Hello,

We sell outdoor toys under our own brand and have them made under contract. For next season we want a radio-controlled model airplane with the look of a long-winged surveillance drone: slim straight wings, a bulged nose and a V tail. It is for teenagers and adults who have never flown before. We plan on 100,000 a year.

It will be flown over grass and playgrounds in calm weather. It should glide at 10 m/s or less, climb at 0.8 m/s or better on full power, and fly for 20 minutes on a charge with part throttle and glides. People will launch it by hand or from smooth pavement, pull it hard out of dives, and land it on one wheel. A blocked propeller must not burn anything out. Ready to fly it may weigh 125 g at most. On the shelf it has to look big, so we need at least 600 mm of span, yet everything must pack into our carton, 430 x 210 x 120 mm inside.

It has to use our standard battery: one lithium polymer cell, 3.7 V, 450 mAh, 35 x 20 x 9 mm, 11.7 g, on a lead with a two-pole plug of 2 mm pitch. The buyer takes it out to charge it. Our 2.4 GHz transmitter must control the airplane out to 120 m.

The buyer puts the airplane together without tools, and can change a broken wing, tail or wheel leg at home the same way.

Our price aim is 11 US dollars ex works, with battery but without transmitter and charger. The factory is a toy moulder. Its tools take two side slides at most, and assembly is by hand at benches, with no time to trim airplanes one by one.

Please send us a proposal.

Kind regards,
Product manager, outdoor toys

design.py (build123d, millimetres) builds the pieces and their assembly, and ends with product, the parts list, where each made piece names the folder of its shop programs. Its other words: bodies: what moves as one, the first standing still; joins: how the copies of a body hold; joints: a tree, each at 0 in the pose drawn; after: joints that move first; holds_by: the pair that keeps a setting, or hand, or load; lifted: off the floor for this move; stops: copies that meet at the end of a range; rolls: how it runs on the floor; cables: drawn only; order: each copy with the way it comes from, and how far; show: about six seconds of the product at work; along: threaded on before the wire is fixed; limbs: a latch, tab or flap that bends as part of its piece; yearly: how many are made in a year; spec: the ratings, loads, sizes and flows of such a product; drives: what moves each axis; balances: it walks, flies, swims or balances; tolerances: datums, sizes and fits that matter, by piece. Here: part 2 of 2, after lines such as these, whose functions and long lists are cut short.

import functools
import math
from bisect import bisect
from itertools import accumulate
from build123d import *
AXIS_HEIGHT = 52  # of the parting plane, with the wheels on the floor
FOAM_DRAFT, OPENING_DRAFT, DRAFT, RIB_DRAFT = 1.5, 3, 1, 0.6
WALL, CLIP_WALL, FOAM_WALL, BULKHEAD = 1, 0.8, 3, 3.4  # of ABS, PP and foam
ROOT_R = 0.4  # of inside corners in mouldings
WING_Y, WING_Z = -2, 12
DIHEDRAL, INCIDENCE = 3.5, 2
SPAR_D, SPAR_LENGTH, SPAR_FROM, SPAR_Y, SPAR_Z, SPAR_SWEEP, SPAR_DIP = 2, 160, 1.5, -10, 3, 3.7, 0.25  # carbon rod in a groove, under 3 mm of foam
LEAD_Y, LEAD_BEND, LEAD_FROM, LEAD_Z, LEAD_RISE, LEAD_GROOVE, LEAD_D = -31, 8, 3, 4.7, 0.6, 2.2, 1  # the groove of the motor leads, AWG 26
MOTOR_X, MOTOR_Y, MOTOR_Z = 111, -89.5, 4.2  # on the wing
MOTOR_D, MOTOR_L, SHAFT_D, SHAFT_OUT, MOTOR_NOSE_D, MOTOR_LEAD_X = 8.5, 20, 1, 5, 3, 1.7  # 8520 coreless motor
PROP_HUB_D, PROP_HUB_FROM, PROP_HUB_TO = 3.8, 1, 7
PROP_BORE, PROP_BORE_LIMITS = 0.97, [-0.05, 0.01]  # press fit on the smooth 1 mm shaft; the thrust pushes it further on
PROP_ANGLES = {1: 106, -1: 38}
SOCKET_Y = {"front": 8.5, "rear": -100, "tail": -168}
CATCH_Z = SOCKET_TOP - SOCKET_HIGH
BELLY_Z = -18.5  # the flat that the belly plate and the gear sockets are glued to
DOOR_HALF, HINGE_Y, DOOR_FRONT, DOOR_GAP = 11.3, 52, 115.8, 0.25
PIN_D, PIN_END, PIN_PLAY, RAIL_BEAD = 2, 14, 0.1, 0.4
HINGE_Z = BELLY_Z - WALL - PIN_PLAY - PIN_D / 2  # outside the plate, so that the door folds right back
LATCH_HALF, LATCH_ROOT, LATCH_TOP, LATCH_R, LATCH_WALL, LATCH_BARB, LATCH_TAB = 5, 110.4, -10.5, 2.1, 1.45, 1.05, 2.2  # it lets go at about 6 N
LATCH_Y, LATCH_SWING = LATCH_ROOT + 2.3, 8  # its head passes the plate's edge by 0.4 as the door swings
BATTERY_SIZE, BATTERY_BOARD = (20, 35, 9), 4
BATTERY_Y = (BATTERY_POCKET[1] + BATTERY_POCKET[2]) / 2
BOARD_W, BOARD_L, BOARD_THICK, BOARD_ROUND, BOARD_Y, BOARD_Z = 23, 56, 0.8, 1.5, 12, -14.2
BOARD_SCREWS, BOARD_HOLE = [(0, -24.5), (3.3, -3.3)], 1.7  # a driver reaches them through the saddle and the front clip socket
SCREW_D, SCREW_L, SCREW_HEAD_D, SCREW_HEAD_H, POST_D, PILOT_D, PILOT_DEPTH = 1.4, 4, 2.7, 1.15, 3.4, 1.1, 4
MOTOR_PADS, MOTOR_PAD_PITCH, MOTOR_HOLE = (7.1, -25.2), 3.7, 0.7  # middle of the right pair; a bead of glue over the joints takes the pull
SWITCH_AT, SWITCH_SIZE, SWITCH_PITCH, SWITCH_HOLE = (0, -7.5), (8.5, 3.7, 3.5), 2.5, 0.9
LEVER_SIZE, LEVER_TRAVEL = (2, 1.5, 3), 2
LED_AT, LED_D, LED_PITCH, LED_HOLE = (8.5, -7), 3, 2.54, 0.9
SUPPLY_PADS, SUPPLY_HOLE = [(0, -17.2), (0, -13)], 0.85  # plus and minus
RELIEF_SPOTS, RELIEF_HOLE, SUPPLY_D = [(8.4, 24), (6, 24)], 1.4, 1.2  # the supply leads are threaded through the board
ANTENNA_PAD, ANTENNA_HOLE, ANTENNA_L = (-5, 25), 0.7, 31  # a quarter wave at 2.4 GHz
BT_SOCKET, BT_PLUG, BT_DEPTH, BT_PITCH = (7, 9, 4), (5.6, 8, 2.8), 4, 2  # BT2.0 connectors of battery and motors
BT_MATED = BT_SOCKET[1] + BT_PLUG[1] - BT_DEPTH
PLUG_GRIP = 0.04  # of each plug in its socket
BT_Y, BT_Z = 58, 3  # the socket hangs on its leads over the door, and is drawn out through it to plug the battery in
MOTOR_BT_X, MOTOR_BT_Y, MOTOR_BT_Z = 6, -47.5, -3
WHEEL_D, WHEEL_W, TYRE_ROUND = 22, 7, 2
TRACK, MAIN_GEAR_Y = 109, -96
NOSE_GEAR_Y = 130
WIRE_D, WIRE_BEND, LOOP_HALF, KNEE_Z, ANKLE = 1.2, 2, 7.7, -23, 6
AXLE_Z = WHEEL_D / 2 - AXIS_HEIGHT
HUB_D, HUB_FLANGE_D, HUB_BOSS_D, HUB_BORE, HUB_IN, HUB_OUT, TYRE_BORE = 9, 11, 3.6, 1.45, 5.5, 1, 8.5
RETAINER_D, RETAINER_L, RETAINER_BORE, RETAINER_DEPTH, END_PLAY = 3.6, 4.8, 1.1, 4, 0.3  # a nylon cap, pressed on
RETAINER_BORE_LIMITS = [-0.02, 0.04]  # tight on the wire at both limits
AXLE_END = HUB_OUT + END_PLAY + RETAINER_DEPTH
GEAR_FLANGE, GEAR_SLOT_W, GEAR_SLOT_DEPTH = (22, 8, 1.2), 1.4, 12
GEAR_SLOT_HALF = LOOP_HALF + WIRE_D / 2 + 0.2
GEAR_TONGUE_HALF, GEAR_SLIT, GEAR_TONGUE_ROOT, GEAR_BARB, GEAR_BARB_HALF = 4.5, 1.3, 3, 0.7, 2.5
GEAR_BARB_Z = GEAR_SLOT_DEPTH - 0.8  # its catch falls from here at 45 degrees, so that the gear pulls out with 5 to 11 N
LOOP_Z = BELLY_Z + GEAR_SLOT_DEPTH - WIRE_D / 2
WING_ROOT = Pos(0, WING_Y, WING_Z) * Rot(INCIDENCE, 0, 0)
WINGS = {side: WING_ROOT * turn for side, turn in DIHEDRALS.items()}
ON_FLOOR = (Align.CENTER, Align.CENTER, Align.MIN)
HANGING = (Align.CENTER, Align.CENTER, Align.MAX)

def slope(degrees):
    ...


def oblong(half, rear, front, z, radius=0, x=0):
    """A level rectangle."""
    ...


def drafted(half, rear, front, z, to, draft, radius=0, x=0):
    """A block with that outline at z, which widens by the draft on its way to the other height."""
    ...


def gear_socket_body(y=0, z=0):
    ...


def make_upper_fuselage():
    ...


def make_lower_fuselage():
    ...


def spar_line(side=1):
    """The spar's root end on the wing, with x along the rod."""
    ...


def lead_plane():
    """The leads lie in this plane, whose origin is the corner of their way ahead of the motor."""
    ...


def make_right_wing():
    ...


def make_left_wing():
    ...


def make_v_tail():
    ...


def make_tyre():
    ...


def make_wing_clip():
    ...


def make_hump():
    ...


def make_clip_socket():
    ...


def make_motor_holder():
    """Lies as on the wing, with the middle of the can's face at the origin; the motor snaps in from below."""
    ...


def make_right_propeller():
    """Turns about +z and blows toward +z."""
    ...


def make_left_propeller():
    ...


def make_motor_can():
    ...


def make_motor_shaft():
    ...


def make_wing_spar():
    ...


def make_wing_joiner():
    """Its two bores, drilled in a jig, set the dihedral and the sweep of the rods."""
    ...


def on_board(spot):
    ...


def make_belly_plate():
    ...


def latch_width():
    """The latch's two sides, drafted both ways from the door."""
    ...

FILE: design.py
def make_battery_door():
    outside, inner = BELLY_Z - WALL, LATCH_R - LATCH_WALL
    with BuildPart() as door:
        with BuildSketch(Plane.XY.offset(outside)):
            add(oblong(DOOR_HALF, HINGE_Y, DOOR_FRONT, 0))
            add(oblong(LATCH_HALF + 1.2, LATCH_ROOT + LATCH_WALL, DOOR_FRONT + 1, 0), mode=Mode.SUBTRACT)
        extrude(amount=WALL)
        with Locations((0, HINGE_Y, HINGE_Z)):
            Cylinder(PIN_D / 2, 2 * PIN_END, rotation=(0, 90, 0))
        extrude(oblong(DOOR_HALF, HINGE_Y, HINGE_Y + PIN_D / 2, HINGE_Z), outside - HINGE_Z)
        chamfer([edge for edge in door.edges().filter_by(GeomType.CIRCLE) if abs(edge.arc_center.X) > DOOR_HALF + 1], 0.3)
        # U-shaped spring latch, with a barb that lies on the plate and a tab for a fingernail
        with BuildSketch(Plane.YZ):
            with BuildLine():
                Polyline((LATCH_Y - inner, LATCH_TOP), (LATCH_ROOT + LATCH_WALL, BELLY_Z), (LATCH_ROOT + LATCH_WALL, outside), (LATCH_ROOT, outside), (LATCH_ROOT, BELLY_Z), (LATCH_Y - LATCH_R, LATCH_TOP))
                ThreePointArc((LATCH_Y - LATCH_R, LATCH_TOP), (LATCH_Y, LATCH_TOP + LATCH_R), (LATCH_Y + LATCH_R, LATCH_TOP))
                Polyline((LATCH_Y + LATCH_R, LATCH_TOP), (DOOR_FRONT - 0.35, BELLY_Z + 3.2), (DOOR_FRONT + LATCH_BARB, BELLY_Z + 0.5), (DOOR_FRONT + LATCH_BARB, BELLY_Z), (DOOR_FRONT, BELLY_Z),
                         (DOOR_FRONT - 0.05, outside - LATCH_TAB), (DOOR_FRONT - LATCH_WALL, outside - LATCH_TAB), (DOOR_FRONT - 0.2 - LATCH_WALL, BELLY_Z + 0.5), (LATCH_Y + inner, LATCH_TOP))
                ThreePointArc((LATCH_Y + inner, LATCH_TOP), (LATCH_Y, LATCH_TOP + inner), (LATCH_Y - inner, LATCH_TOP))
            make_face()
        latch = extrude(amount=LATCH_HALF + 1, both=True, mode=Mode.PRIVATE)
        add(latch & latch_width())
    return door.part


# ---- Electrics

def motor_pad(side, k):
    """k is 1 for the outer pad of a pair."""
    return side * (MOTOR_PADS[0] + k * MOTOR_PAD_PITCH / 2), MOTOR_PADS[1]


def board_holes():
    """Each hole of the board as its diameter and its place."""
    holes = [(BOARD_HOLE, spot) for spot in BOARD_SCREWS] + [(SUPPLY_HOLE, spot) for spot in SUPPLY_PADS] + [(ANTENNA_HOLE, ANTENNA_PAD)]
    holes += [(RELIEF_HOLE, spot) for spot in RELIEF_SPOTS]
    holes += [(MOTOR_HOLE, motor_pad(side, k)) for side in WINGS for k in (-1, 1)]
    holes += [(SWITCH_HOLE, (SWITCH_AT[0] + k * SWITCH_PITCH, SWITCH_AT[1])) for k in (-1, 0, 1)]
    return holes + [(LED_HOLE, (LED_AT[0], LED_AT[1] + k * LED_PITCH / 2)) for k in (-1, 1)]


def make_control_board():
    with BuildPart() as board:
        with BuildSketch():
            RectangleRounded(BOARD_W, BOARD_L, BOARD_ROUND)
            for diameter, spot in board_holes():
                with Locations(spot):
                    Circle(diameter / 2, mode=Mode.SUBTRACT)
        extrude(amount=BOARD_THICK)
    return board.part


def make_board_screw():
    with BuildPart() as screw:
        with BuildSketch(Plane.XZ):
            Polygon((0, -SCREW_L), (0.15, -SCREW_L), (SCREW_D / 2, 0.8 * SCREW_D - SCREW_L), (SCREW_D / 2, 0), (SCREW_HEAD_D / 2, 0), (SCREW_HEAD_D / 2, 0.65), (0.95, SCREW_HEAD_H), (0, SCREW_HEAD_H), align=None)
        revolve()
        with BuildSketch(Plane.XY.offset(SCREW_HEAD_H)):
            for turn in (0, 90):
                Rectangle(SCREW_D, 0.35, rotation=turn)
        extrude(amount=-0.7, mode=Mode.SUBTRACT)
    return screw.part


def keyed_section(wide, high):
    """The outline of a BT2.0 plug, which two cut corners key."""
    with BuildSketch(Plane.XZ) as sketch:
        Rectangle(wide, high)
        chamfer(sketch.vertices().group_by(Axis.Y)[-1], 0.8)
    return sketch.sketch


def make_battery_socket():
    with BuildPart() as socket:
        Box(*BT_SOCKET, align=(Align.CENTER, Align.MIN, Align.CENTER))
        extrude(Pos(0, BT_SOCKET[1], 0) * keyed_section(BT_PLUG[0], BT_PLUG[2]), BT_DEPTH, dir=(0, -1, 0), mode=Mode.SUBTRACT)
    return socket.part


def make_battery_plug():
    with BuildPart() as plug:
        extrude(keyed_section(BT_PLUG[0] + PLUG_GRIP, BT_PLUG[2]), BT_PLUG[1], dir=(0, 1, 0))
        with Locations((0, BT_PLUG[1] - 1, 0)):
            Box(BT_PLUG[0] + 0.8, 2, BT_PLUG[2] + 0.8)  # finger grip
    return plug.part


def make_motor_socket():
    return make_battery_socket()


def make_motor_plug():
    return make_battery_plug()


def make_battery():
    wide, long, thick = BATTERY_SIZE
    with BuildPart() as battery:
        with Locations((0, BATTERY_BOARD / 2, 0)):
            Box(wide, long - BATTERY_BOARD, thick, align=ON_FLOOR)
        fillet(battery.edges().filter_by(Axis.Y), 2)
        fillet(battery.faces().sort_by(Axis.Y)[-1].edges(), 1)
        with Locations((0, (BATTERY_BOARD - long) / 2, thick / 2)):
            Box(wide - 1.5, BATTERY_BOARD, thick - 3)  # protection board under tape
        fillet(battery.faces().sort_by(Axis.Y)[0].edges(), 0.5)
    return battery.part


def make_switch_body():
    long, wide, high = SWITCH_SIZE
    with BuildPart() as body:
        Box(long - 0.4, wide - 0.4, high, align=ON_FLOOR)
        with Locations((0, 0, high)):
            Box(long, wide, high - 0.8, align=HANGING)  # steel frame folded round the base
            Box(LEVER_SIZE[0] + LEVER_TRAVEL + 0.2, LEVER_SIZE[1] + 0.2, 2, mode=Mode.SUBTRACT)
        with Locations(*[(k * SWITCH_PITCH, 0, -1.2) for k in (-1, 0, 1)]):
            Box(0.6, 0.4, 4)
    return body.part


def make_switch_lever():
    with BuildPart() as lever:
        with Locations((-LEVER_TRAVEL / 2, 0, SWITCH_SIZE[2] - 0.95)):
            Box(LEVER_SIZE[0], LEVER_SIZE[1], LEVER_SIZE[2] + 0.95, align=ON_FLOOR)
    return lever.part


def make_status_led():
    with BuildPart() as led:
        Cylinder(LED_D / 2, 5.2, align=ON_FLOOR)
        fillet(led.edges().group_by(Axis.Z)[-1], LED_D / 2 - 0.1)
        Cylinder(LED_D / 2 + 0.4, 1, align=ON_FLOOR)
        with Locations(*[(k * LED_PITCH / 2, 0, 0) for k in (-1, 1)]):
            Box(0.5, 0.5, 4, align=HANGING)
    return led.part


# ---- Landing gear

def gear_slot():
    """The slot that takes a gear wire's loop."""
    return drafted(GEAR_SLOT_HALF, -GEAR_SLOT_W / 2, GEAR_SLOT_W / 2, GEAR_SLOT_DEPTH, -GEAR_FLANGE[2], RIB_DRAFT)


def gear_window():
    """The opening over the barb, and the slits that free its tongue."""
    top, face = GEAR_SLOT_DEPTH + WALL + 1, -GEAR_SLOT_W / 2
    with BuildPart() as window:
        add(drafted(GEAR_TONGUE_HALF + GEAR_SLIT, face - 2, face + 0.1, GEAR_BARB_Z, top, DRAFT))
        add(drafted(GEAR_BARB_HALF + 0.5, face - 1, face + GEAR_BARB + 0.3, GEAR_BARB_Z, top, DRAFT))
        for side in WINGS:
            add(drafted(GEAR_SLIT / 2 - 0.15, face - 2, face + 0.2, GEAR_TONGUE_ROOT, top, OPENING_DRAFT, 0, side * (GEAR_TONGUE_HALF + GEAR_SLIT / 2 - 0.1)))
    return window.part


def make_gear_socket():
    face = -GEAR_SLOT_W / 2
    with BuildPart() as socket:
        add(drafted(GEAR_FLANGE[0] / 2 - 0.1, 0.1 - GEAR_FLANGE[1] / 2, GEAR_FLANGE[1] / 2 - 0.1, -GEAR_FLANGE[2], 0, 5, 3))
        add(gear_socket_body())
        add(gear_slot(), mode=Mode.SUBTRACT)
        chamfer(socket.faces().sort_by(Axis.Z)[0].inner_wires()[0].edges(), 0.5)
        with BuildSketch(Plane.YZ):
            tip, edge = face + GEAR_BARB, GEAR_BARB_Z - GEAR_BARB
            Polygon((face - 0.3, edge - 2.4), (tip, edge - 0.2), (tip, edge), (face, GEAR_BARB_Z), (face - 0.3, GEAR_BARB_Z), align=None)
        extrude(amount=GEAR_BARB_HALF, both=True)
        add(gear_window(), mode=Mode.SUBTRACT)
    return socket.part


def main_gear_path():
    leg = TRACK / 2 - LOOP_HALF
    right = [(LOOP_HALF, LOOP_Z), (LOOP_HALF, KNEE_Z), (leg, AXLE_Z + ANKLE), (leg, AXLE_Z), (TRACK / 2 + AXLE_END, AXLE_Z)]
    return [Vector(-x, 0, z) for x, z in reversed(right)] + [Vector(x, 0, z) for x, z in right]


def nose_gear_path():
    return [Vector(x, 0, z) for x, z in ((LOOP_HALF, BELLY_Z - WALL), (LOOP_HALF, LOOP_Z), (-LOOP_HALF, LOOP_Z), (-LOOP_HALF, AXLE_Z), (AXLE_END, AXLE_Z))]


def bent_wire(corners):
    with BuildPart() as wire:
        with BuildLine():
            FilletPolyline(*corners, radius=WIRE_BEND)
        with BuildSketch(Plane(corners[0], z_dir=corners[1] - corners[0])):
            Circle(WIRE_D / 2)
        sweep()
        chamfer([edge for face in wire.faces().filter_by(GeomType.PLANE) for edge in face.edges()], 0.2)
    return wire.part


def make_main_gear_wire():
    return bent_wire(main_gear_path())


def make_nose_gear_wire():
    return bent_wire(nose_gear_path())


def make_wheel_hub():
    rim, boss, side, web, lean = HUB_D / 2, HUB_BOSS_D / 2, WHEEL_W / 2, WALL / 2, slope(RIB_DRAFT) * WHEEL_W
    with BuildPart() as hub:
        with BuildSketch(Plane.XZ) as profile:
            Polygon((0, -HUB_IN), (boss - lean, -HUB_IN), (boss, -web), (rim - WALL - lean, -web), (rim - WALL, -side - WALL), (HUB_FLANGE_D / 2, -side - WALL), (HUB_FLANGE_D / 2, -side), (rim + lean / 2, -side),
                    (rim - lean / 2, side - 0.4), (rim - 0.4, side), (rim - WALL, side), (rim - WALL - lean, web), (boss, web), (boss - lean, HUB_OUT), (0, HUB_OUT), align=None)
            fillet([corner for corner in profile.vertices() if abs(corner.Y) < web + 0.1], ROOT_R)
        revolve()
        Hole(HUB_BORE / 2)
        chamfer([edge for edge in hub.edges().filter_by(GeomType.CIRCLE) if edge.radius < HUB_BORE], 0.3)
    return hub.part


def make_wheel_retainer():
    with BuildPart() as retainer:
        Cone(RETAINER_D / 2, RETAINER_D / 2 - RETAINER_L * slope(2), RETAINER_L, align=ON_FLOOR)
        fillet(retainer.edges().group_by(Axis.Z)[-1], 0.8)
        with Locations(Location((0, 0, 0), (180, 0, 0))):
            CounterSinkHole(RETAINER_BORE / 2, RETAINER_BORE / 2 + 0.3, RETAINER_DEPTH, 90)
    return retainer.part


# ---- Places in the product

AIRFRAME = Pos(0, 0, AXIS_HEIGHT)
WING_PLACES = {side: AIRFRAME * wing for side, wing in WINGS.items()}
MOTOR_PLACES = {side: wing * Pos(side * MOTOR_X, MOTOR_Y, MOTOR_Z) * Rot(90, 0, 0) for side, wing in WING_PLACES.items()}
PROP_PLACES = {side: place * Rot(0, 0, PROP_ANGLES[side] - side * DIHEDRAL) for side, place in MOTOR_PLACES.items()}
SPAR_PLACES = [wing * spar_line(side) * Rot(0, 90, 0) for side, wing in WING_PLACES.items()]
BOARD_PLACE = AIRFRAME * Pos(0, BOARD_Y, BOARD_Z)
MOTOR_BT_PLACES = [AIRFRAME * Pos(side * MOTOR_BT_X, MOTOR_BT_Y, MOTOR_BT_Z) * Rot(0, 0, 90 - side * 90) * Pos(0, -BT_MATED / 2, 0) for side in WINGS]
PLUGGED = Pos(0, BT_SOCKET[1] - BT_DEPTH, 0)
SWITCH_PLACE = BOARD_PLACE * Pos(*SWITCH_AT) * Rot(180, 0, 0)
BT_PLACE = AIRFRAME * Pos(0, BT_Y, BT_Z) * Rot(-90, 0, 0)
WHEEL_PLACES = [AIRFRAME * Pos(x, y, AXLE_Z) * Rot(0, out * 90, 0) for x, y, out in ((TRACK / 2, MAIN_GEAR_Y, 1), (-TRACK / 2, MAIN_GEAR_Y, -1), (0, NOSE_GEAR_Y, 1))]

if __name__ == "__main__":
    clip_socket, gear_socket, holder, can, shaft = make_clip_socket(), make_gear_socket(), make_motor_holder(), make_motor_can(), make_motor_shaft()
    spar, screw, socket, plug = make_wing_spar(), make_board_screw(), make_motor_socket(), make_motor_plug()
    hub, tyre, retainer = make_wheel_hub(), make_tyre(), make_wheel_retainer()
    assembly = Compound(children=[
        AIRFRAME * make_lower_fuselage(),  # Lower fuselage-1
        AIRFRAME * make_upper_fuselage(),  # Upper fuselage-1
        WING_PLACES[1] * make_right_wing(),  # Right wing-1
        WING_PLACES[-1] * make_left_wing(),  # Left wing-1
        AIRFRAME * make_v_tail(),  # V tail-1
        AIRFRAME * make_wing_clip(),  # Wing clip-1
        AIRFRAME * make_hump(),  # Hump-1
        *[AIRFRAME * Pos(0, y, CATCH_Z) * clip_socket for y in SOCKET_Y.values()],  # Clip socket
        *[place * spar for place in SPAR_PLACES],  # Wing spar
        AIRFRAME * WING_ROOT * make_wing_joiner(),  # Wing joiner-1
        *[place * Rot(-90, 0, 0) * holder for place in MOTOR_PLACES.values()],  # Motor holder
        *[place * can for place in MOTOR_PLACES.values()],  # Motor can
        *[place * shaft for place in MOTOR_PLACES.values()],  # Motor shaft
        PROP_PLACES[1] * make_right_propeller(),  # Right propeller-1
        PROP_PLACES[-1] * make_left_propeller(),  # Left propeller-1
        AIRFRAME * make_belly_plate(),  # Belly plate-1
        AIRFRAME * make_battery_door(),  # Battery door-1
        BOARD_PLACE * make_control_board(),  # Control board-1
        *[BOARD_PLACE * Pos(*spot, BOARD_THICK) * screw for spot in BOARD_SCREWS],  # Board screw
        *[place * socket for place in MOTOR_BT_PLACES],  # Motor socket
        *[place * PLUGGED * plug for place in MOTOR_BT_PLACES],  # Motor plug
        SWITCH_PLACE * make_switch_body(),  # Switch body-1
        SWITCH_PLACE * make_switch_lever(),  # Switch lever-1
        BOARD_PLACE * Pos(*LED_AT) * Rot(180, 0, 90) * make_status_led(),  # Status LED-1
        BT_PLACE * make_battery_socket(),  # Battery socket-1
        BT_PLACE * PLUGGED * make_battery_plug(),  # Battery plug-1
        AIRFRAME * Pos(0, BATTERY_Y, BELLY_Z) * make_battery(),  # Battery-1
        *[AIRFRAME * Pos(0, y, BELLY_Z) * gear_socket for y in (MAIN_GEAR_Y, NOSE_GEAR_Y)],  # Gear socket
        AIRFRAME * Pos(0, MAIN_GEAR_Y, 0) * make_main_gear_wire(),  # Main gear wire-1
        AIRFRAME * Pos(0, NOSE_GEAR_Y, 0) * make_nose_gear_wire(),  # Nose gear wire-1
        *[place * hub for place in WHEEL_PLACES],  # Wheel hub
        *[place * tyre for place in WHEEL_PLACES],  # Tyre
        *[place * Pos(0, 0, HUB_OUT + END_PLAY) * retainer for place in WHEEL_PLACES],  # Wheel retainer
    ])


def spot(place, *point):
    return [round(v, 2) for v in (place * Pos(*point)).position]


def way(place, *direction):
    return [round(v, 4) for v in ((place * Pos(*direction)).position - place.position).normalized()]


def knot(place, point, direction):
    return ["airframe", spot(place, *point), way(place, *direction)]


def motor_lead(side, k, colour):
    """From the brush cap, along the wing's groove and down through the saddle and round a loop of slack to its connector; k is 1 for the outer wire."""
    wing, apart = WING_PLACES[side], k * LEAD_GROOVE / 4
    x_pin, drop = side * (MOTOR_BT_X + k * BT_PITCH / 2), WING_Y + LEAD_Y
    through = [knot(wing, (side * (MOTOR_X + k * MOTOR_LEAD_X), MOTOR_Y + MOTOR_L - 0.4, MOTOR_Z), (0, 1, 0))]
    ahead, inboard = (0, 1, 0), (-1, 0, 0)
    for spot_in_plane, direction in (((apart, -3 * LEAD_BEND), ahead), ((apart, -LEAD_BEND), ahead), ((-LEAD_BEND, apart), inboard), ((LEAD_FROM + 7 - MOTOR_X, apart), inboard)):
        (x, y, z), (dx, dy, dz) = spot(lead_plane(), *spot_in_plane), way(lead_plane(), *direction)
        through.append(knot(wing, (side * x, y, z), (side * dx, dy, dz)))
    return {"d": LEAD_D, "finish": colour, "through": through + [
        knot(AIRFRAME, (side * (5.5 + k), drop + apart, 11), (0, 0, -1)),
        knot(AIRFRAME, (x_pin, drop + 5, 5.5), (0, 1, -0.4)),
        knot(AIRFRAME, (x_pin, drop + 9, MOTOR_BT_Z + 4), (0, 0, -1)),
        knot(AIRFRAME, (x_pin, drop + 5, MOTOR_BT_Z), (0, -1, 0)),
        knot(AIRFRAME, (x_pin, MOTOR_BT_Y + BT_MATED / 2, MOTOR_BT_Z), (0, -1, 0)),
    ]}


def driver_lead(side, k, colour):
    """From its pad on the board, aft along the floor, and back to the motor's connector."""
    (x, y), top, bend = on_board(motor_pad(side, k)), BOARD_Z + BOARD_THICK, 3.5
    x_pin, end = side * (MOTOR_BT_X + k * BT_PITCH / 2), MOTOR_BT_Y - BT_MATED / 2
    return {"d": LEAD_D, "finish": colour, "through": [
        knot(AIRFRAME, (x, y, top), (0, 0, 1)),
        knot(AIRFRAME, (x, y - bend, top + bend), (0, -1, 0)),
        knot(AIRFRAME, (x_pin, end - 6, MOTOR_BT_Z - 2 * bend), (0, -1, 0)),
        knot(AIRFRAME, (x_pin, end - 6 - bend, MOTOR_BT_Z - bend), (0, 0, 1)),
        knot(AIRFRAME, (x_pin, end - 6, MOTOR_BT_Z), (0, 1, 0)),
        knot(AIRFRAME, (x_pin, end, MOTOR_BT_Z), (0, 1, 0)),
    ]}


def supply_lead(k, pad, relief, colour):
    """From its pad along the board, down through its relief hole, and in a loop of slack to the battery socket."""
    (x, y), (out, hole), pin, bend = on_board(pad), on_board(relief), k * BT_PITCH / 2, 4
    return {"d": SUPPLY_D, "finish": colour, "through": [
        knot(AIRFRAME, (x, y, BOARD_Z + BOARD_THICK), (0, 0, 1)),
        knot(AIRFRAME, (out / 2 + 1, y + 2, BOARD_Z + 6.5), (1, 1, 0)),
        knot(AIRFRAME, (out, y + 10, BOARD_Z + 6), (0, 1, 0)),
        knot(AIRFRAME, (out, hole - 5, BOARD_Z + 6), (0, 1, 0)),
        knot(AIRFRAME, (out, hole, BOARD_Z + BOARD_THICK), (0, 0, -1)),
        knot(AIRFRAME, (out, hole + bend, BOARD_Z + BOARD_THICK - bend), (0, 1, 0)),
        knot(AIRFRAME, (out, hole + 2 * bend, BOARD_Z + BOARD_THICK), (0, 0, 1)),
        knot(AIRFRAME, (pin + 2, hole + 2 * bend, BT_Z), (0, 0, 1)),
        knot(AIRFRAME, (pin, BT_Y - 7, BT_Z + 8), (0, 1, 0)),
        knot(AIRFRAME, (pin, BT_Y, BT_Z), (0, 0, -1)),
    ]}


def battery_lead(k, colour):
    """From the plug to the cell."""
    x, start, end = k * BT_PITCH / 2, BT_Z - BT_MATED, BATTERY_Y - BATTERY_SIZE[1] / 2
    return {"d": SUPPLY_D, "finish": colour, "through": [
        knot(AIRFRAME, (x, BT_Y, start), (0, 0, -1)),
        knot(AIRFRAME, (x, BT_Y + 5, start - 5), (0, 1, 0)),
        knot(AIRFRAME, (x, end, BELLY_Z + BATTERY_SIZE[2] / 2), (0, 1, 0)),
    ]}


def antenna():
    x, y = on_board(ANTENNA_PAD)
    return {"d": 0.7, "finish": "white plastic", "through": [
        knot(AIRFRAME, (x, y, BOARD_Z + BOARD_THICK), (0, 0, 1)),
        knot(AIRFRAME, (x, y, BOARD_Z + BOARD_THICK + ANTENNA_L), (0, 0, 1)),
    ]}


def moulded(name, material, finish, **flags):
    return {name: {"folder": name.lower().replace(" ", "_"), "material": material, "finish": finish, **flags}}


def wheel_group(name, wheels, wire):
    steps = [{"put": [wire]}]
    for n in wheels:
        out = way(WHEEL_PLACES[n - 1], 0, 0, 1)
        steps += [{"put": [f"{piece}-{n}"], "from": out, "travel": 15} for piece in ("Wheel hub", "Tyre", "Wheel retainer")]
    return {"group": name, "steps": steps}


def connector_group(name, socket, plug, out):
    return {"group": name, "steps": [{"put": [socket]}, {"put": [plug], "from": out, "travel": 10}]}


def wing_group(side, n, hand):
    down, aft = way(WING_PLACES[side], 0, 0, -1), way(MOTOR_PLACES[side], 0, 0, 1)
    return {"group": f"{hand.lower()} wing", "steps": [
        {"put": [f"{hand} wing-1"]},
        {"put": [f"Wing spar-{n}"], "from": down, "travel": 10},
        {"put": [f"Motor holder-{n}"], "from": down, "travel": 15},
        {"put": [f"Motor can-{n}", f"Motor shaft-{n}"], "from": down, "travel": 15},
        {"put": [f"{hand} propeller-1"], "from": aft, "travel": 10},
    ]}


GREY_FOAM, GREY_PLASTIC, BLACK = "#9fadc2 plastic", "#a6acc2 plastic", "black plastic"
MOTOR = "coreless motor 8.5 x 20, shaft 1, 3.7 V, 45000 rpm"  # running light; 39000 rpm at 3.2 V
SWITCH = "slide switch SPDT, 8.5 x 3.7, 2 mm travel, lever 3"
UP, DOWN = [0, 0, 1], [0, 0, -1]
HANDS = [(1, 1, "Right"), (-1, 2, "Left")]
WHEELS = ["right wheel", "left wheel", "nose wheel"]
PROP_RPM = 30500
MOTOR_WIRES = [(1, -1, "white plastic"), (1, 1, BLACK), (-1, -1, "red plastic"), (-1, 1, "blue plastic")]
BT_SOCKET_PIECE = {"bought": "BT2.0 cable socket, 2 poles, 9 A", "material": "nylon", "finish": "white plastic", "grams": 0.3}
BT_PLUG_PIECE = {"bought": "BT2.0 plug, 2 poles, 9 A", "material": "nylon", "finish": "white plastic", "grams": 0.25}
# The door folds back until the latch's tab lies on the plate
DOOR_SWING = round(180 - math.degrees(math.asin((LATCH_TAB - 2 * (BELLY_Z - WALL - HINGE_Z)) / (DOOR_FRONT - HINGE_Y))))

product = {
    "name": "Twin-motor foam RC airplane (toy fixed-wing drone)",
    "yearly": 100000,
    "pieces": {
        **moulded("Lower fuselage", "foam", GREY_FOAM),
        **moulded("Upper fuselage", "foam", GREY_FOAM),
        **moulded("Right wing", "foam", GREY_FOAM),
        **moulded("Left wing", "foam", GREY_FOAM),
        **moulded("V tail", "foam", GREY_FOAM),
        **moulded("Wing clip", "PP", GREY_PLASTIC),
        **moulded("Hump", "PP", GREY_PLASTIC),
        **moulded("Clip socket", "ABS", GREY_PLASTIC),
        **moulded("Motor holder", "PA6", GREY_PLASTIC, flexible=True),
        **moulded("Right propeller", "PP", BLACK),
        **moulded("Left propeller", "PP", BLACK),
        **moulded("Belly plate", "ABS", GREY_PLASTIC),
        **moulded("Battery door", "ABS", GREY_PLASTIC),
        **moulded("Gear socket", "ABS", GREY_PLASTIC),
        **moulded("Wheel hub", "ABS", GREY_PLASTIC),
        **moulded("Tyre", "foam", BLACK),
        **moulded("Wheel retainer", "PA6", GREY_PLASTIC),
        **moulded("Wing joiner", "PA6-GF30", BLACK),
        "Main gear wire": {"folder": "main_gear_wire", "material": "stainless spring steel 301", "finish": "stainless steel"},
        "Nose gear wire": {"folder": "nose_gear_wire", "material": "stainless spring steel 301", "finish": "stainless steel"},
        "Control board": {"folder": "control_board", "material": "FR4", "finish": "green"},
        "Wing spar": {"bought": f"pultruded carbon fibre rod {SPAR_D} x {SPAR_LENGTH}", "material": "carbon fibre", "finish": BLACK, "grams": 0.78},
        "Motor can": {"bought": MOTOR, "material": "steel, nickel plated", "finish": "nickel", "grams": 4.86},
        "Motor shaft": {"bought": MOTOR, "material": "stainless steel", "finish": "steel", "grams": 0.14},
        "Board screw": {"bought": f"TAPPING {SCREW_D}x{SCREW_L}"},
        "Motor socket": BT_SOCKET_PIECE,
        "Motor plug": BT_PLUG_PIECE,
        "Switch body": {"bought": SWITCH, "material": "zinc steel", "finish": "zinc steel", "grams": 0.24},
        "Switch lever": {"bought": SWITCH, "material": "pom", "finish": BLACK, "grams": 0.04},
        "Status LED": {"bought": "LED 3", "finish": "red plastic"},
        "Battery socket": BT_SOCKET_PIECE,
        "Battery plug": BT_PLUG_PIECE,
        "Battery": {"bought": "lithium polymer pouch battery 902035, 3.7 V, 0.45 Ah, 25C, with protection board", "material": "foil pouch, lithium polymer", "finish": "silver foil", "grams": 11.7},
    },
    "bodies": {
        "airframe": ["Lower fuselage-1"],
        **{f"{hand.lower()} propeller": [f"{hand} propeller-1", f"Motor shaft-{n}"] for _, n, hand in HANDS},
        **{name: [f"Wheel hub-{n}", f"Tyre-{n}"] for n, name in enumerate(WHEELS, 1)},
        "door": ["Battery door-1"],
        "switch lever": ["Switch lever-1"],
    },
    "joins": [
        # Glue on the foam is a contact cement that bears 100 C, over a polyolefin primer; dabs of it also keep the motor leads in their grooves
        ["Upper fuselage-1", "Lower fuselage-1", "glue"],
        *[[f"Clip socket-{n}", "Upper fuselage-1", "glue"] for n in (1, 2, 3)],
        *[[f"Gear socket-{n}", "Lower fuselage-1", "glue"] for n in (1, 2)],
        ["Belly plate-1", "Lower fuselage-1", "glue"],
        ["Battery plug-1", "Battery socket-1", "press"],  # it holds by its sprung contacts and is pulled by hand
        ["Switch body-1", "Control board-1", "solder"],
        ["Status LED-1", "Control board-1", "solder"],
        *[join for _, n, hand in HANDS for join in (
            [f"Wing spar-{n}", f"{hand} wing-1", "glue"],
            [f"Motor holder-{n}", f"{hand} wing-1", "glue"],
            [f"Motor can-{n}", f"Motor holder-{n}", "clamp"],
            [f"{hand} propeller-1", f"Motor shaft-{n}", "press"],
            [f"Motor plug-{n}", f"Motor socket-{n}", "press"],  # it holds by its sprung contacts and is pulled by hand
            ["Wing clip-1", f"Clip socket-{n}", "snap"],
        )],
        ["Hump-1", "Clip socket-3", "snap"],
        ["Main gear wire-1", "Gear socket-1", "snap"],
        ["Nose gear wire-1", "Gear socket-2", "snap"],
        *[[f"Tyre-{n}", f"Wheel hub-{n}", "press"] for n in (1, 2, 3)],
        *[[f"Wheel retainer-{n}", f"{leg} gear wire-1", "press"] for n, leg in ((1, "Main"), (2, "Main"), (3, "Nose"))],
    ],
    "joints": [
        *[{"name": f"{hand.lower()} propeller", "type": "hinge", "on": "airframe", "moves": f"{hand.lower()} propeller", "at": spot(MOTOR_PLACES[side], 0, 0, 0), "axis": way(MOTOR_PLACES[side], 0, 0, side)} for side, _, hand in HANDS],
        *[{"name": name, "type": "hinge", "on": "airframe", "moves": name, "at": spot(place, 0, 0, 0), "axis": [-1, 0, 0]} for name, place in zip(WHEELS, WHEEL_PLACES)],
        {"name": "door", "type": "hinge", "on": "airframe", "moves": "door", "at": spot(AIRFRAME, 0, HINGE_Y, HINGE_Z), "axis": [-1, 0, 0], "range": [0, DOOR_SWING],
         "after": {"latch": LATCH_SWING}, "holds_by": ["latch", "Belly plate-1"], "lifted": True},
        {"name": "power switch", "type": "slide", "on": "airframe", "moves": "switch lever", "at": spot(SWITCH_PLACE, 0, 0, SWITCH_SIZE[2]), "axis": [1, 0, 0], "range": [0, LEVER_TRAVEL], "holds_by": ["Switch lever-1", "Switch body-1"]},
    ],
    "limbs": [{"name": "latch", "of": "Battery door-1", "box": [[-LATCH_HALF - 0.5, LATCH_Y, BELLY_Z - WALL - LATCH_TAB - 1], [LATCH_HALF + 0.5, DOOR_FRONT + 2, LATCH_TOP + LATCH_R + 1]],
               "at": spot(AIRFRAME, 0, LATCH_Y, LATCH_TOP + LATCH_R - LATCH_WALL / 2), "axis": [-1, 0, 0], "range": [0, LATCH_SWING]}],
    "stops": [
        {"joint": "door", "at": 0, "between": ["Battery door-1", "Lower fuselage-1"]},
        {"joint": "door", "at": DOOR_SWING, "between": ["Battery door-1", "Belly plate-1"]},
    ],
    # Direct drive: rated is the motor's load point of 1.6 A
    "drives": [{"joint": f"{hand.lower()} propeller", "by": [f"Motor can-{n}", f"Motor shaft-{n}"], "rated": 0.0011, "peak": 0.003, "speed": PROP_RPM * 6} for _, n, hand in HANDS],
    "balances": True,
    "tolerances": {
        **{f"{hand} propeller": {"features": [{"at": [0, 0, (PROP_HUB_FROM + SHAFT_OUT) / 2], "size": PROP_BORE_LIMITS}]} for *_, hand in HANDS},
        "Wheel retainer": {"features": [{"at": [0, 0, RETAINER_DEPTH / 2], "size": RETAINER_BORE_LIMITS}]},
    },
    "rolls": {"along": [0, 1, 0], "wheels": [[name, f"Tyre-{n}"] for n, name in enumerate(WHEELS, 1)]},
    # VBAT: the cell, 3.7 V, 3.5 A at full throttle; through the BT2.0 plug and the 1.2 mm supply pair to J1.
    # +3V0: regulator U4 behind switch SW1, 3.0 V, 30 mA; controller U1, gyro U2 (I2C) and radio U3 (SPI), all on the board.
    # Right motor: 1.75 A at full throttle, 4.4 A at its peak torque; fuse F1, MOSFET Q1 with diode D1, pads J2, BT2.0 connector, white and black pair (anticlockwise).
    # Left motor: the same; fuse F2, MOSFET Q2 with diode D2, pads J3, BT2.0 connector, red and blue pair (clockwise).
    # F1 and F2 are self-resetting, hold 2 A and trip at 3.5 A: a blocked propeller draws about 6 A, and is cut off within 3 s.
    # Antenna: a quarter-wave wire from U3's matching network. With SW1 off, pull-downs hold both MOSFETs shut.
    # U1's firmware has to mix throttle and yaw, cut the duty on a cell over 3.7 V, and ease lasting full throttle back
    # while the motor cans are still safe to touch; it, the transmitter and the charger are left out
    "cables": [
        *[lead(*wire) for wire in MOTOR_WIRES for lead in (motor_lead, driver_lead)],
        supply_lead(1, SUPPLY_PADS[0], RELIEF_SPOTS[0], "red plastic"), supply_lead(-1, SUPPLY_PADS[1], RELIEF_SPOTS[1], BLACK),
        battery_lead(1, "red plastic"), battery_lead(-1, BLACK), antenna(),
    ],

    "order": [
        {"put": ["Lower fuselage-1"]},
        {"put": ["Gear socket-1", "Gear socket-2"], "from": DOWN, "travel": 20},
        {"group": "upper shell", "steps": [
            {"put": ["Upper fuselage-1"]},
            {"put": ["Clip socket-1", "Clip socket-2", "Clip socket-3"], "from": DOWN, "travel": 12},
        ]},
        {"put": ["@upper shell"], "from": UP, "travel": 15},
        {"group": "board", "steps": [
            {"put": ["Control board-1"]},
            {"put": ["Switch body-1", "Switch lever-1"], "from": DOWN, "travel": 8},
            {"put": ["Status LED-1"], "from": DOWN, "travel": 8},
        ]},
        {"group": "belly", "steps": [
            {"put": ["Belly plate-1"]},
            {"put": ["@board"], "from": UP, "travel": 15},
            {"put": ["Board screw-1", "Board screw-2"], "from": UP, "travel": 12},
        ]},
        {"put": ["@belly"], "from": DOWN, "travel": 20},
        connector_group("battery connector", "Battery socket-1", "Battery plug-1", DOWN),
        {"put": ["@battery connector"], "from": DOWN, "travel": 30},
        {"put": ["Battery-1"], "from": DOWN, "travel": 20},
        {"put": ["Battery door-1"], "from": DOWN, "travel": 15},
        *[step for side, n, hand in HANDS for step in (
            connector_group(f"{hand.lower()} connector", f"Motor socket-{n}", f"Motor plug-{n}", [0, side, 0]),
            {"put": [f"@{hand.lower()} connector"], "from": UP, "travel": 35},
        )],
        *[wing_group(*hand) for hand in HANDS],
        {"group": "wing", "steps": [
            {"put": ["@right wing"]},
            {"put": ["Wing joiner-1"], "from": way(SPAR_PLACES[0], 0, 0, -1), "travel": 25},
            {"put": ["@left wing"], "from": way(SPAR_PLACES[1], 0, 0, 1), "travel": 25},
        ]},
        {"put": ["@wing"], "from": UP, "travel": 30},
        {"put": ["Wing clip-1"], "from": UP, "travel": 30},
        {"put": ["V tail-1"], "from": UP, "travel": 25},
        {"put": ["Hump-1"], "from": UP, "travel": 30},
        wheel_group("main gear", (1, 2), "Main gear wire-1"),
        {"put": ["@main gear"], "from": DOWN, "travel": 20},
        wheel_group("nose gear", (3,), "Nose gear wire-1"),
        {"put": ["@nose gear"], "from": DOWN, "travel": 20},
    ],
    "show": [
        {"move": {"power switch": LEVER_TRAVEL}, "seconds": 0.4},
        {"move": {"right propeller": 720}, "seconds": 0.9},
        {"move": {"left propeller": 720}, "seconds": 0.9},
        {"move": {"right propeller": 1800, "left propeller": 1800, "roll": 60}, "seconds": 1.4, "steady": True},
        {"move": {"right propeller": 5040, "left propeller": 5040, "roll": 400}, "seconds": 2.4, "steady": True},
    ],
    # 1.7 Wh last 20 minutes at 5 W, the mean of a flight with part throttle and glides
    "spec": {"size": [660, 415, 130], "grams": 93, "volts": 3.7, "watts": 5, "run_hours": 0.33, "use": "toy, outdoor"},
}
